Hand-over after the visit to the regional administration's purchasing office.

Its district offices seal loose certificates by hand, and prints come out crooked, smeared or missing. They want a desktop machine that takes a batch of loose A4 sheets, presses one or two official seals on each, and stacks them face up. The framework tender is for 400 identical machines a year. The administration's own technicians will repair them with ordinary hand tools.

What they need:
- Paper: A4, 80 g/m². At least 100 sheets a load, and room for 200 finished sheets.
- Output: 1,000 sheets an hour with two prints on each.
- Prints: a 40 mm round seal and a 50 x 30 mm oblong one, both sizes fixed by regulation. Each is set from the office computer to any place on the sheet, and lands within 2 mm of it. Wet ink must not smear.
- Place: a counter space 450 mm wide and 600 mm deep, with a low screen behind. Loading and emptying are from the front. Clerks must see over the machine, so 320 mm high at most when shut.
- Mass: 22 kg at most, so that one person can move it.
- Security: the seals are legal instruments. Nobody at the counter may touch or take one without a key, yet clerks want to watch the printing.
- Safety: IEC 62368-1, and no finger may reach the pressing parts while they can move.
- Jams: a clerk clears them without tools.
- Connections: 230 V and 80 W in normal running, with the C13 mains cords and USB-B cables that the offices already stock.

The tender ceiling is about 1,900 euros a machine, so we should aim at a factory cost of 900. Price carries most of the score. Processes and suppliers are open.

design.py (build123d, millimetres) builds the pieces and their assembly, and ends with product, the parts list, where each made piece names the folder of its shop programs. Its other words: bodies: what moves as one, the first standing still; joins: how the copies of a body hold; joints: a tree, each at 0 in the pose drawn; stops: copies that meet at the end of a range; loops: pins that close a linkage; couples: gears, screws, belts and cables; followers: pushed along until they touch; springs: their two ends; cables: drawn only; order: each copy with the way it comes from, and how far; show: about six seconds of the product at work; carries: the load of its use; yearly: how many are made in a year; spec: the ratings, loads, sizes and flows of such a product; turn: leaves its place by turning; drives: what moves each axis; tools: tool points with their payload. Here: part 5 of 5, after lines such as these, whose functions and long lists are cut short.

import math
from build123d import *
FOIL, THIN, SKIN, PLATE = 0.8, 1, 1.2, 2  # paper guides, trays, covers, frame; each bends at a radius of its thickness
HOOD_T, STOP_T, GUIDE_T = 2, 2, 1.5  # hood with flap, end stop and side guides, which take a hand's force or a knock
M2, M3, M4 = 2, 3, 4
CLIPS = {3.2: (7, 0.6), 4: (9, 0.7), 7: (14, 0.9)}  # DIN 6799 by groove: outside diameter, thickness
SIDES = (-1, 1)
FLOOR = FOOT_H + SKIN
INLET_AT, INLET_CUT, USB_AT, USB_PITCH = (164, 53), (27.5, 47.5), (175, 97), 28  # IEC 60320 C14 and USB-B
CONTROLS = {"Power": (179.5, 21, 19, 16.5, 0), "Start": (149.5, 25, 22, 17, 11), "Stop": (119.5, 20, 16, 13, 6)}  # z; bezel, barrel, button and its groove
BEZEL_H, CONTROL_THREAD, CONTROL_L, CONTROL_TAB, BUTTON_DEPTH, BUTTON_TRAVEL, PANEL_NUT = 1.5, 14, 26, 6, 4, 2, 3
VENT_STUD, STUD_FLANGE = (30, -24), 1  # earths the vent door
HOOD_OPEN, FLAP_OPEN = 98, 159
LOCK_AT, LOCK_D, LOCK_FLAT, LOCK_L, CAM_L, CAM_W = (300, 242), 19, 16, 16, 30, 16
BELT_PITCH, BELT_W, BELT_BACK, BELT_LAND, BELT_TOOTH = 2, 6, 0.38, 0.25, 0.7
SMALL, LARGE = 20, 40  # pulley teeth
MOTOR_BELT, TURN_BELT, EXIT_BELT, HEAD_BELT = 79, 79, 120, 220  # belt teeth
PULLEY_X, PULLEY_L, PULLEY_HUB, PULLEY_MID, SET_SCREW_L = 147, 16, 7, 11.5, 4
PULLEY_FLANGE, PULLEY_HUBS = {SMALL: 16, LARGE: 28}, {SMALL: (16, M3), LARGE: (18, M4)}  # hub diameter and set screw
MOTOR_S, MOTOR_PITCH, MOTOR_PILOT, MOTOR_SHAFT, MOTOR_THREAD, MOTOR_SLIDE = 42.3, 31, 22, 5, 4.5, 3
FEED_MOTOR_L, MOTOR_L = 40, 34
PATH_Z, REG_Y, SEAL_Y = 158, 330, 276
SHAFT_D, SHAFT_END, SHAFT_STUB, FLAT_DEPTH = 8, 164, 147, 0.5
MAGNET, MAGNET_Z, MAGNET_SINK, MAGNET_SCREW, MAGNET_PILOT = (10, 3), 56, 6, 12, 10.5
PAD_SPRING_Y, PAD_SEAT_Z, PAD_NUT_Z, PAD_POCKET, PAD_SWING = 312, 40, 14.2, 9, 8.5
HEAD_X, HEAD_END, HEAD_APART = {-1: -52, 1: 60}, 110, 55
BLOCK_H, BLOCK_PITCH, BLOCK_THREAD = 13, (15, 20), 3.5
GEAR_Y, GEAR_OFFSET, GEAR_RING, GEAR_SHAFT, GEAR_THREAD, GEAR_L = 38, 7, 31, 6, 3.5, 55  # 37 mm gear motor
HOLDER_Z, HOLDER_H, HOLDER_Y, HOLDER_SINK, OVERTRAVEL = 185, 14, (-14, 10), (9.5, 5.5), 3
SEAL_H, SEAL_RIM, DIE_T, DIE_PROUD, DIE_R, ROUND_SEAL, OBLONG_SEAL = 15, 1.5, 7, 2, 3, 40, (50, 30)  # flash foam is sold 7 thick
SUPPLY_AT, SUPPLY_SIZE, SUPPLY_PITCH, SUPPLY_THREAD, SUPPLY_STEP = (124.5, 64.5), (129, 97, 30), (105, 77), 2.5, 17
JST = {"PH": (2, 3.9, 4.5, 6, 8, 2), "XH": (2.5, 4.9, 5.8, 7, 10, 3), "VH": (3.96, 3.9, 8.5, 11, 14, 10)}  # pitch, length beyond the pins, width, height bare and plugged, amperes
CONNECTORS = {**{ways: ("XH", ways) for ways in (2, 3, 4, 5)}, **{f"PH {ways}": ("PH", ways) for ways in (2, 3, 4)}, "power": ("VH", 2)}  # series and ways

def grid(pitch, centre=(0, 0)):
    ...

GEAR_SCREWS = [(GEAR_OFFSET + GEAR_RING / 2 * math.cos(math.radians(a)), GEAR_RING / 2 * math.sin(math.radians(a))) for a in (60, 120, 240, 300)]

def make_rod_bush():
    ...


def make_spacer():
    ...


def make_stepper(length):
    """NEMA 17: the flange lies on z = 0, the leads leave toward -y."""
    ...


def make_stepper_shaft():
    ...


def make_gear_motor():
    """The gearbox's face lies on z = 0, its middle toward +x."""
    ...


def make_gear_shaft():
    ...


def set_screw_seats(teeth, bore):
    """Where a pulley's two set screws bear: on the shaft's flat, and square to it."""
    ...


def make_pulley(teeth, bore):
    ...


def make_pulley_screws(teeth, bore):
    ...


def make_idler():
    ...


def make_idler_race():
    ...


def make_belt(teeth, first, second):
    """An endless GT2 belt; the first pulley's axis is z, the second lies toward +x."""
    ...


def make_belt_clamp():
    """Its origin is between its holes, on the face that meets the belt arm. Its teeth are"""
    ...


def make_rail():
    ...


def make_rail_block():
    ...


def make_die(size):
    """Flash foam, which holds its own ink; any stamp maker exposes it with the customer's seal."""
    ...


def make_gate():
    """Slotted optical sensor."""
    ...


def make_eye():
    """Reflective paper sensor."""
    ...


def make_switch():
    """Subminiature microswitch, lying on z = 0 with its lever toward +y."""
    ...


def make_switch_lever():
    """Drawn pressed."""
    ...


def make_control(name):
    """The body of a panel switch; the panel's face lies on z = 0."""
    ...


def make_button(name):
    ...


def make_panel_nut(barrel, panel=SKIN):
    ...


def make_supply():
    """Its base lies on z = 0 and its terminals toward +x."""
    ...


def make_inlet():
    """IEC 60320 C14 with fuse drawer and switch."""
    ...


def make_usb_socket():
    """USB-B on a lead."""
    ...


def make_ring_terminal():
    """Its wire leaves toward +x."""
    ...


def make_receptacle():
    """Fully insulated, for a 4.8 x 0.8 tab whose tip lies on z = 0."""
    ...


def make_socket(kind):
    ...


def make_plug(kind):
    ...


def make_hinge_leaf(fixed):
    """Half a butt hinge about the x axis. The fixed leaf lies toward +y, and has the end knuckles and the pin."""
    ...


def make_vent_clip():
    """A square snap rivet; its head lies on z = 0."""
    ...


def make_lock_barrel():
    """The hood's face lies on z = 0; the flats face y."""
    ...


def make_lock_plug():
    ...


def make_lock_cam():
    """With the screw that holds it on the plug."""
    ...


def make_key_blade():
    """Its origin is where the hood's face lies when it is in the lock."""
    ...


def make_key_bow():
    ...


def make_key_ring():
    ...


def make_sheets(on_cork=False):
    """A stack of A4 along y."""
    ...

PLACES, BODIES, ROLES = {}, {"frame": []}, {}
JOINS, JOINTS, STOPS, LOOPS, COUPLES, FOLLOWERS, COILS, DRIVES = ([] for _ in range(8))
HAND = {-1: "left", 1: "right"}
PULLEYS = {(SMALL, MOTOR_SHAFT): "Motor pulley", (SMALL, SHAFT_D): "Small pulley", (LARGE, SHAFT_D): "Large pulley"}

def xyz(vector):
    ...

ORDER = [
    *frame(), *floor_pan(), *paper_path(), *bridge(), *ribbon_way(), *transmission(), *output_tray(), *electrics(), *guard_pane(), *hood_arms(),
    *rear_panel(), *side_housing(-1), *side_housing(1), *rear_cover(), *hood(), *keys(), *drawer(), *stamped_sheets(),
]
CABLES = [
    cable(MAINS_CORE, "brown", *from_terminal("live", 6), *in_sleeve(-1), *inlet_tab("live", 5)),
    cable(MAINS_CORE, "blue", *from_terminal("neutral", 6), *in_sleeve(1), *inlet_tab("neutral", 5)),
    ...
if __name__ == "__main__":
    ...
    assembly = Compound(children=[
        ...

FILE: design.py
        *[at * piece for piece in [make_rod_bush()] for at in PLACES["Rod bush"]],  # Rod bush
        *[at * piece for piece in [make_spacer()] for at in PLACES["Spacer"]],  # Spacer
        *[at * piece for piece in [make_stepper(MOTOR_L)] for at in PLACES["Stepper 34"]],  # Stepper 34
        *[at * piece for piece in [make_stepper_shaft()] for at in PLACES["Stepper 34 shaft"]],  # Stepper 34 shaft
        *[at * piece for piece in [make_stepper(FEED_MOTOR_L)] for at in PLACES["Stepper 40"]],  # Stepper 40
        *[at * piece for piece in [make_stepper_shaft()] for at in PLACES["Stepper 40 shaft"]],  # Stepper 40 shaft
        *[at * piece for piece in [make_gear_motor()] for at in PLACES["Gear motor"]],  # Gear motor
        *[at * piece for piece in [make_gear_shaft()] for at in PLACES["Gear motor shaft"]],  # Gear motor shaft
        *[at * piece for piece in [make_pulley(SMALL, MOTOR_SHAFT)] for at in PLACES["Motor pulley"]],  # Motor pulley
        *[at * piece for piece in [make_pulley_screws(SMALL, MOTOR_SHAFT)] for at in PLACES["Motor pulley screws"]],  # Motor pulley screws
        *[at * piece for piece in [make_pulley(SMALL, SHAFT_D)] for at in PLACES["Small pulley"]],  # Small pulley
        *[at * piece for piece in [make_pulley_screws(SMALL, SHAFT_D)] for at in PLACES["Small pulley screws"]],  # Small pulley screws
        *[at * piece for piece in [make_pulley(LARGE, SHAFT_D)] for at in PLACES["Large pulley"]],  # Large pulley
        *[at * piece for piece in [make_pulley_screws(LARGE, SHAFT_D)] for at in PLACES["Large pulley screws"]],  # Large pulley screws
        *[at * piece for piece in [make_idler()] for at in PLACES["Idler"]],  # Idler
        *[at * piece for piece in [make_idler_race()] for at in PLACES["Idler race"]],  # Idler race
        *[at * piece for piece in [make_belt(MOTOR_BELT, LARGE, SMALL)] for at in PLACES["Motor belt"]],  # Motor belt
        *[at * piece for piece in [make_belt(TURN_BELT, SMALL, SMALL)] for at in PLACES["Turn belt"]],  # Turn belt
        *[at * piece for piece in [make_belt(EXIT_BELT, SMALL, SMALL)] for at in PLACES["Exit belt"]],  # Exit belt
        *[at * piece for piece in [make_belt(HEAD_BELT, SMALL, SMALL)] for at in PLACES["Head belt"]],  # Head belt
        *[at * piece for piece in [make_belt_clamp()] for at in PLACES["Belt clamp"]],  # Belt clamp
        *[at * piece for piece in [make_rail()] for at in PLACES["Rail"]],  # Rail
        *[at * piece for piece in [make_rail_block()] for at in PLACES["Rail block"]],  # Rail block
        *[at * piece for piece in [make_die(ROUND_SEAL)] for at in PLACES["Round die"]],  # Round die
        *[at * piece for piece in [make_die(OBLONG_SEAL)] for at in PLACES["Oblong die"]],  # Oblong die
        *[at * piece for piece in [make_gate()] for at in PLACES["Slot sensor"]],  # Slot sensor
        *[at * piece for piece in [make_eye()] for at in PLACES["Paper sensor"]],  # Paper sensor
        *[at * piece for piece in [make_switch()] for at in PLACES["Hood switch"]],  # Hood switch
        *[at * piece for piece in [make_switch_lever()] for at in PLACES["Hood switch lever"]],  # Hood switch lever
        *[at * piece for piece in [make_control("Power")] for at in PLACES["Power switch"]],  # Power switch
        *[at * piece for piece in [make_button("Power")] for at in PLACES["Power button"]],  # Power button
        *[at * piece for piece in [make_panel_nut(CONTROLS["Power"][2])] for at in PLACES["Power nut"]],  # Power nut
        *[at * piece for piece in [make_control("Start")] for at in PLACES["Start switch"]],  # Start switch
        *[at * piece for piece in [make_button("Start")] for at in PLACES["Start button"]],  # Start button
        *[at * piece for piece in [make_panel_nut(CONTROLS["Start"][2])] for at in PLACES["Start nut"]],  # Start nut
        *[at * piece for piece in [make_control("Stop")] for at in PLACES["Stop switch"]],  # Stop switch
        *[at * piece for piece in [make_button("Stop")] for at in PLACES["Stop button"]],  # Stop button
        *[at * piece for piece in [make_panel_nut(CONTROLS["Stop"][2])] for at in PLACES["Stop nut"]],  # Stop nut
        *[at * piece for piece in [make_supply()] for at in PLACES["Power supply"]],  # Power supply
        *[at * piece for piece in [make_inlet()] for at in PLACES["Mains inlet"]],  # Mains inlet
        *[at * piece for piece in [make_usb_socket()] for at in PLACES["USB socket"]],  # USB socket
        *[at * piece for piece in [make_ring_terminal()] for at in PLACES["Earth terminal"]],  # Earth terminal
        *[at * piece for piece in [make_receptacle()] for at in PLACES["Receptacle"]],  # Receptacle
        *[at * piece for piece in [make_socket(2)] for at in PLACES["Socket 2"]],  # Socket 2
        *[at * piece for piece in [make_plug(2)] for at in PLACES["Plug 2"]],  # Plug 2
        *[at * piece for piece in [make_socket(3)] for at in PLACES["Socket 3"]],  # Socket 3
        *[at * piece for piece in [make_plug(3)] for at in PLACES["Plug 3"]],  # Plug 3
        *[at * piece for piece in [make_socket(4)] for at in PLACES["Socket 4"]],  # Socket 4
        *[at * piece for piece in [make_plug(4)] for at in PLACES["Plug 4"]],  # Plug 4
        *[at * piece for piece in [make_socket(5)] for at in PLACES["Socket 5"]],  # Socket 5
        *[at * piece for piece in [make_plug(5)] for at in PLACES["Plug 5"]],  # Plug 5
        *[at * piece for piece in [make_socket("PH 2")] for at in PLACES["Socket PH 2"]],  # Socket PH 2
        *[at * piece for piece in [make_plug("PH 2")] for at in PLACES["Plug PH 2"]],  # Plug PH 2
        *[at * piece for piece in [make_socket("PH 3")] for at in PLACES["Socket PH 3"]],  # Socket PH 3
        *[at * piece for piece in [make_plug("PH 3")] for at in PLACES["Plug PH 3"]],  # Plug PH 3
        *[at * piece for piece in [make_socket("PH 4")] for at in PLACES["Socket PH 4"]],  # Socket PH 4
        *[at * piece for piece in [make_plug("PH 4")] for at in PLACES["Plug PH 4"]],  # Plug PH 4
        *[at * piece for piece in [make_socket("power")] for at in PLACES["Socket power"]],  # Socket power
        *[at * piece for piece in [make_plug("power")] for at in PLACES["Plug power"]],  # Plug power
        *[at * piece for piece in [make_hinge_leaf(True)] for at in PLACES["Hinge fixed leaf"]],  # Hinge fixed leaf
        *[at * piece for piece in [make_hinge_leaf(False)] for at in PLACES["Hinge moving leaf"]],  # Hinge moving leaf
        *[at * piece for piece in [make_vent_clip()] for at in PLACES["Vent clip"]],  # Vent clip
        *[at * piece for piece in [make_lock_barrel()] for at in PLACES["Lock barrel"]],  # Lock barrel
        *[at * piece for piece in [make_lock_plug()] for at in PLACES["Lock plug"]],  # Lock plug
        *[at * piece for piece in [make_lock_cam()] for at in PLACES["Lock cam"]],  # Lock cam
        *[at * piece for piece in [make_panel_nut(LOCK_D, HOOD_T)] for at in PLACES["Lock nut"]],  # Lock nut
        *[at * piece for piece in [make_key_blade()] for at in PLACES["Key blade"]],  # Key blade
        *[at * piece for piece in [make_key_bow()] for at in PLACES["Key bow"]],  # Key bow
        *[at * piece for piece in [make_key_ring()] for at in PLACES["Key ring"]],  # Key ring
        *[at * piece for piece in [make_sheets(on_cork=True)] for at in PLACES["Blank sheets"]],  # Blank sheets
        *[at * piece for piece in [make_sheets()] for at in PLACES["Stamped sheets"]],  # Stamped sheets
    ])


def made(folder, material, finish):
    return {"folder": folder, "material": material, "finish": finish}


def bought(name, material, finish, grams, **words):
    return {"bought": name, "material": material, "finish": finish, "grams": grams, **words}


def thread(d, start, end, male=False, pitch=None):
    return {"male": male, "d": d, "pitch": pitch or {2: 0.4, 3: 0.5, 4: 0.7}.get(d, 1), "from": xyz(start), "to": xyz(end)}


def tapped(points, z, depth):
    return [thread(M3, (*p, z), (*p, z + depth)) for p in points]


def stepper_unit(length, torque, grams):
    name = f"hybrid stepper motor 42 x {length} with plug-in lead, NEMA 17 flange, D shaft 5, 1 A, {torque} N m"
    return {
        f"Stepper {length}": bought(name, "laminated steel", "black paint", grams, threads=tapped(grid((MOTOR_PITCH, MOTOR_PITCH)), 0, -MOTOR_THREAD)),
        f"Stepper {length} shaft": bought(name, "stainless steel 303", "ground steel", 4),
    }


def pulley_unit(teeth, bore, grams):
    name, (hub, d) = f"GT2 pulley with two set screws, {teeth} teeth, for a 6 mm belt, bore {bore}", PULLEY_HUBS[teeth]
    seats = set_screw_seats(teeth, bore)
    return {
        PULLEYS[teeth, bore]: bought(name, "aluminium 6061", "aluminium", grams, threads=[thread(d, (at * Pos(0, 0, (hub - bore) / 2)).position, at.position) for at in seats]),
        f"{PULLEYS[teeth, bore]} screws": bought(name, "steel 45H", "black steel", 0.5, threads=[thread(d, (at * Pos(0, 0, SET_SCREW_L)).position, at.position, True) for at in seats]),
    }


def control_unit(name, rating, material, finish):
    barrel = CONTROLS[name][2]
    return {
        f"{name} switch": bought(rating, material, finish, 14, threads=[thread(barrel, (0, 0, 0), (0, 0, -CONTROL_THREAD), True)]),
        f"{name} button": bought(rating, material, finish, 2),
        f"{name} nut": bought(rating, "nickel brass", "nickel", round(barrel / 6, 1), threads=[thread(barrel, (0, 0, -SKIN), (0, 0, -SKIN - PANEL_NUT))]),
    }


def belt_unit(teeth):
    return bought(f"timing belt round-tooth 2 mm, 6 wide, endless, {teeth * BELT_PITCH} long", "rubber", "black rubber", round(teeth * 0.016, 1), flexible=True)


def connector_unit(kind):
    series, ways = CONNECTORS[kind]
    name = f"JST {series} {ways}-way board socket with plug, {JST[series][-1]} A"
    return {f"{part} {kind}": bought(name, "PA6", "white plastic", 0.15 if series == "PH" else 0.5) for part in ("Socket", "Plug")}


def screw_unit(name, length, material, grams):
    return bought(name, material, "stainless steel", grams, threads=[thread(M3, (0, 0, -1.3 * ("7046" in name)), (0, 0, -length), True)])


STEEL, STAINLESS, ALUMINIUM, FREE_CUTTING, ACETAL, EPDM = "steel DC01", "stainless steel 304", "aluminium 6061-T6", "free-cutting steel 11SMnPb30", "acetal (POM)", "rubber EPDM"
CASE_HARDENING, POLYCARBONATE, ABS = "case-hardening steel 16MnCr5", "PC", "ABS"
CREAM, BLACK, GREY_BLUE, ZINC = "#e6e1d0 paint", "#161413 paint", "#9fb1b6 paint", "zinc steel"
MADE = {
    (STEEL, CREAM): ("Left housing", "Right housing", "Rear cover", "Recess cup", "Crosspiece", "Side guide"),
    (STEEL, BLACK): ("Hood", "Flap", "Tray", "End stop", "Exit wall", "Drawer", "Drawer front", "Vent door", "Rear panel", "Jam door"),
    (STEEL, GREY_BLUE): ("Left plate", "Right plate"),
    (STEEL, ZINC): ("Base", "Platen", "Bridge", "Cable trough", "Left hood arm", "Right hood arm", "Pinch beam", "Pane rail", "Eye bracket", "Lift plate", "Motor bracket", "Short belt arm", "Long belt arm"),
    (STAINLESS, "stainless steel"): ("Inner guide", "Lower guide", "Outer guide", "Feed guide", "Exit guide", "Star wheel"),
    (FREE_CUTTING, "ground steel"): ("Pinch axle", "Seal rod"),
    (FREE_CUTTING, "nickel"): ("Long shaft",),
    (CASE_HARDENING, "nickel"): ("Short shaft",),
    (FREE_CUTTING, ZINC): ("Lift rod", "Door rod", "Pad pin"),
    (FREE_CUTTING, "blackened steel"): ("Crank",),
    (ALUMINIUM, "aluminium"): ("Carriage", "Yoke", "Seal holder", "Pad arm", "Spring seat"),
    ("brass C360", "brass"): ("Pivot bush", "Star hub"),
    (ACETAL, "white plastic"): ("Left runner", "Right runner", "Pinch fork", "Pinch roller", "Pickup hub"),
    (ABS, "#b3231c plastic"): ("Round seal", "Oblong seal"),
    ("PA12", "white plastic"): ("Ribbon clamp",),
    (POLYCARBONATE, "clear"): ("Guard pane",),
    (EPDM, "grey rubber"): ("Tyre", "Pickup tyre", "Platen pad"),
    ("cork", "cork"): ("Cork patch", "Separation pad"),
    ("spring steel", "steel"): ("Seal spring", "Pinch spring", "Star spring", "Pad spring", "Lift spring", "Drawer spring"),
    ("FR4", "green plastic"): ("Control board",),
}
STANDARD = {
    **{f"Screw {size}": f"ISO7045 {size}" for size in ("M2x10", "M3x5", "M3x6", "M3x8", "M3x10", "M3x20", "M4x10", "M4x30")},
    **{f"Tapping screw {size}": f"TAPPING {size}" for size in ("2.9x6.5", "2.9x9.5")},
    **{f"E-clip {size}": f"DIN6799 {size}" for size in CLIPS},
    "Cap screw M3x6": "ISO4762 M3x6", "Button screw M3x8": "ISO7380 M3x8", "Set screw M4x10": "ISO4026 M4x10",
    "Knurled nut M3": "DIN466 M3", "Nut M4": "ISO4032 M4", "Locking nut M3": "ISO10511 M3", "Locking nut M4": "ISO10511 M4",
    "Dowel 3x10": "ISO2338 3x10", "Dowel 3x20": "ISO2338 3x20",
    "Clinch nut": "CLINCH M3", "Pivot nut": "CLINCH M4", "Standoff M3x8": "STANDOFF M3x8", "Standoff M3x10": "STANDOFF M3x10", "Stud M3x8": "STUD M3x8", "Stud M4x12": "STUD M4x12",
    "Crank roller inner": "BEARING 623", "Crank roller outer": "BEARING 623", "Buffer": "FOOT 10x3",
}
GEAR_MOTOR, RAIL, BEARING = "DC spur gear motor JGB37-520, 24 V, 100 rpm, 0.35 N m, 1 A at stall", "profile rail and two carriages miniature 12, standard, 270 long, 2.84 kN", "flanged ball bearing F688ZZ, 8 x 16 x 5"
IDLER, HINGE, LOCK, KEY = "idler pulley GT2, 20 teeth, on ball bearings, bore 3", "butt hinge 40 x 30, stainless", "cam lock 19 x 16, cam 30, keyed alike", "key for the cam lock, with plastic bow"
SWITCH = "lever microswitch KW12, 20 x 10, 5 A"

product = {
    "name": "Automatic paper stamping machine",
    "yearly": 400,
    "pieces": {
        **{name: made(name.lower().replace(" ", "_"), *kind) for kind, names in MADE.items() for name in names},
        **{name: {"bought": size} for name, size in STANDARD.items()},

        "Pad bracket": {**made("pad_bracket", STEEL, ZINC), "threads": [thread(M4, (0, PAD_SPRING_Y, FLOOR), (0, PAD_SPRING_Y, FLOOR + PLATE))]},
        "Black screw M4x6": {"bought": "ISO7045 M4x6", "finish": "blackened steel"},
        "Rivet": {"bought": "RIVET 3x3", "finish": "blackened steel"},
        **{f"Countersunk screw M3x{length}": screw_unit(f"countersunk cross-recess screw ISO 7046 M3 x {length}", length, STAINLESS, grams) for length, grams in ((4, 0.26), (6, 0.37))},
        **{f"Thumb screw M3x{length}": screw_unit(f"knurled thumb screw M3 x {length}, with collar, head 12 x 7.5", length, "stainless steel 303", 3.6) for length in (6, 10)},
        **stepper_unit(MOTOR_L, 0.26, 216), **stepper_unit(FEED_MOTOR_L, 0.42, 276),
        "Gear motor": bought(GEAR_MOTOR, "steel", ZINC, 158, threads=tapped(GEAR_SCREWS, 0, -GEAR_THREAD)),
        "Gear motor shaft": bought(GEAR_MOTOR, "steel", "steel", 7),
        **pulley_unit(SMALL, MOTOR_SHAFT, 6), **pulley_unit(SMALL, SHAFT_D, 4.7), **pulley_unit(LARGE, SHAFT_D, 14.7),
        "Motor belt": belt_unit(MOTOR_BELT), "Turn belt": belt_unit(TURN_BELT), "Exit belt": belt_unit(EXIT_BELT), "Head belt": belt_unit(HEAD_BELT),
        "Idler": bought(IDLER, "aluminium 6061", "aluminium", 3), "Idler race": bought(IDLER, "bearing steel", "steel", 1.5),
        "Magnet": bought("countersunk neodymium ring magnet 10 x 3.4 x 3, 13 N", "neodymium", "nickel", 1.5),
        "Magnet screw": bought(f"countersunk thread-forming screw for plastics 3 x {MAGNET_SCREW}", "steel", ZINC, 0.6, threads=[thread(M3, (0, 0, -1.3), (0, 0, -MAGNET_SCREW), True, -1.35)]),
        "Spacer": bought("aluminium spacer 3.2 x 5 x 3", "aluminium", "aluminium", 0.1),
        "Belt clamp": bought("toothed clamp plate for GT2 belt, 6 wide", "aluminium 6061", "aluminium", 1.4),
        "Rail": bought(RAIL, "bearing steel", "ground steel", 176),
        "Rail block": bought(RAIL, "bearing steel", "ground steel", 34, threads=tapped(grid(BLOCK_PITCH), BLOCK_H, -BLOCK_THREAD)),
        "Bearing outer": bought(BEARING, "bearing steel", "ground steel", 3), "Bearing inner": bought(BEARING, "bearing steel", "ground steel", 1.1),
        "Roller clutch": bought("drawn cup one-way roller clutch HF0812-KF-R, knurled for plastic hubs, 8 x 12 x 12, 2.4 N m", "bearing steel", "steel", 3.5),
        "Rod bush": bought("sintered bronze bush 6 x 10 x 16", "sintered bronze SINT-A50, oil-soaked", "bronze, brass-coloured", 5.3),
        "Round die": bought("flash-foam stamp die, round, 40 x 7, exposed and inked", "foam", "red rubber", 6),
        "Oblong die": bought("flash-foam stamp die, 50 x 30 x 7, exposed and inked", "foam", "red rubber", 7),
        "Large washer M4": bought("large or penny washer M4, 16 x 1.2, zinc steel", "mild steel S235", ZINC, 1.8),
        "Disc spring": bought("disc spring DIN 2093 B, 16 x 8.2 x 0.6, 410 N", "spring steel 51CrV4", "blackened steel", 0.7, flexible=True),
        "Weld stud M4x8": bought("weld stud M4 x 8, ISO 13918 PT, steel 4.8, copper plated", "mild steel S235", "copper", 0.73, threads=[thread(M4, (0, 0, STUD_FLANGE), (0, 0, 8), True)]),
        "Slot sensor": bought("slotted optical sensor with lead, 5 mm gap, 5 V", "PC", "black plastic", 1.5),
        "Paper sensor": bought("convergent reflective optical sensor with lead, 2 to 10 mm, 5 V", "PC", "black plastic", 2.5),
        "Hood switch": bought(SWITCH, "pbt", "black plastic", 1.6), "Hood switch lever": bought(SWITCH, "stainless steel 301", "stainless steel", 0.15),
        **control_unit("Power", "latching power switch for a 19 mm hole, 10 A", "PC", "#14151c plastic"),
        **control_unit("Start", "momentary steel start button for a 22 mm hole, 5 A", STAINLESS, "stainless steel"),
        **control_unit("Stop", "latching stop button for a 16 mm hole, normally closed, 3 A", "PC", "black plastic"),
        "Power supply": bought("enclosed power supply 24 V 108 W, 4.5 A, 129 x 97 x 30, with terminal cover", "aluminium", "aluminium", 340, threads=tapped(grid(SUPPLY_PITCH), 0, SUPPLY_THREAD)),
        "Mains inlet": bought("IEC appliance inlet with switch and fuse T2A, C14, 10 A, snap-in, 1 mm", "pa6", "black plastic", 28),
        "USB socket": bought("USB-B panel socket on a lead", "PVC", "black plastic", 9, threads=tapped([(side * USB_PITCH / 2, 0) for side in SIDES], 0, -6)),
        "Earth terminal": bought("bare crimp lug for M4, 1.5 mm2", "copper, tinned", "tin", 0.7),
        **{name: piece for kind in CONNECTORS for name, piece in connector_unit(kind).items()},
        "Grommet": bought("rubber grommet for a 14 mm hole, 14 x 10, 2 mm panel", "rubber", "black rubber", 0.85, flexible=True),
        "Trough grommet": bought("rubber grommet for a 12 mm hole, 12 x 8, 1 mm panel", "rubber", "black rubber", 0.87, flexible=True),
        "Small grommet": bought("rubber grommet for a 6 mm hole, 6 x 4, 2 mm panel", "rubber", "black rubber", 0.11, flexible=True),
        "Cable clip": bought("self-adhesive cable clip 12 x 12", "PA6", "white plastic", 0.3),
        "P-clip": bought("nylon P-clip 6 mm, 10 wide, M4, black", "pa6", "black plastic", 0.65, flexible=True),
        "Mains sleeve": bought("insulating sleeving 5 x 0.5, cut to length, 4 kV", "PVC", "black plastic", 1.5, flexible=True),
        "Receptacle": bought("fully insulated crimp receptacle 4.8 x 0.8, 1.5 mm2", "PA6", "blue plastic", 0.6),
        "Cable tie": bought("cable tie 3.6 x 150, cut off", "PA6", "black plastic", 0.55, flexible=True),
        "Foot": bought("rubber foot 15 x 8, screw hole M3, 5 kg", "rubber", "black rubber", 1.6),
        "Hinge fixed leaf": bought(HINGE, STAINLESS, "stainless steel", 7.5), "Hinge moving leaf": bought(HINGE, STAINLESS, "stainless steel", 5.3),
        "Vent clip": bought("square snap rivet for a 6 mm hole", "PA6", "black plastic", 0.2, flexible=True),
        "Lock barrel": bought(LOCK, "zinc die-cast", "chrome", 17.6, threads=[thread(LOCK_D, (0, 0, 0), (0, 0, -LOCK_L), True)]),
        "Lock plug": bought(LOCK, "zinc die-cast", "chrome", 13), "Lock cam": bought(LOCK, ZINC, ZINC, 9.5),
        "Lock nut": bought(LOCK, ZINC, ZINC, 3.2, threads=[thread(LOCK_D, (0, 0, -HOOD_T), (0, 0, -HOOD_T - PANEL_NUT))]),
        "Key blade": bought(KEY, "brass, nickel-plated", "nickel", 2.5), "Key bow": bought(KEY, "ABS", "black plastic", 2),
        "Key ring": bought("split key ring 25", "spring steel", "nickel", 0.9),
        **{name: bought("100 sheets of A4 paper, 80 g/m2", "paper", "#e4e2f0 paint", 500, prop=True) for name in ("Blank sheets", "Stamped sheets")},
    },
    "bodies": BODIES,
    "joins": JOINS,
    "joints": JOINTS,
    "stops": STOPS,
    "loops": LOOPS,
    "couples": COUPLES,
    "followers": FOLLOWERS,
    "springs": COILS,
    "drives": DRIVES,
    "tools": [{"on": ROLES[f"{HAND[side]} head die"], "at": [HEAD_X[side], SEAL_Y, HOLDER_Z - SEAL_H], "payload_kg": 0.05} for side in SIDES],
    # Mains 230 V, 0.6 A: fused, switched C14 inlet -> insulated receptacles -> clipped sleeve -> supply (brown, blue).
    # Earth -> stud in the base -> supply and vent door. Side plates, housings, rear panel and rear cover are earthed by their screws,
    # whose seats are masked from the powder.
    # 24 V, 4.5 A: supply -> power switch -> board's 4 A fuse. 5 V, 1 A: converter on the board, for the controller and the sensors.
    # Motor rail 24 V, 3.5 A at most: through the board's relay and a soft-start transistor in series. The guard loop (stop button, and the
    # hood switch's common and normally open tabs) feeds the relay's coil and that transistor: either cuts the rail, and the controller reads both.
    # Pickup, feed, left and right head steppers: an A4988 each, 1 A a phase; four cores from the socket of that name.
    # Left and right gear motors: a DRV8871 each, limited to 0.5 A; two cores of the head's five-core ribbon.
    # Top sensors: 5 V and a controller input each, by the ribbon's other three cores.
    # Home, drawer, feed and exit sensors: 5 V and a controller input each; three cores. Start button: a controller input; two cores.
    # USB: a serial converter on the board; four cores. There are no brakes, encoders or fans.
    # Stop button (XH 2), hood switch (PH 2), start button (PH 3) and USB (PH 4) each have a plug that fits no other socket.
    "cables": CABLES,
    "order": ORDER,
    "show": [
        {"move": {"flap": FLAP_OPEN}, "seconds": 0.7},
        {"move": {"pickup": 400, "turn": 500}, "seconds": 0.8, "steady": True},
        {"move": {"turn": 1100, "left head": 40, "right head": 45}, "seconds": 0.8},
        {"move": {"right crank": 360}, "seconds": 0.8},
        {"move": {"turn": 1400, "left head": -50, "right head": -50}, "seconds": 0.8},
        {"move": {"left crank": 360}, "seconds": 0.8},
        {"move": {"turn": 2520, "left head": 0, "right head": 0}, "seconds": 1},
        {"move": {"flap": 0}, "seconds": 0.6},
    ],
    "carries": [{"on": ["Tray-1", "End stop-1"], "newtons": 10}],  # 200 stamped sheets
    "spec": {"grams": 17200, "volts": 230, "watts": 80},
}
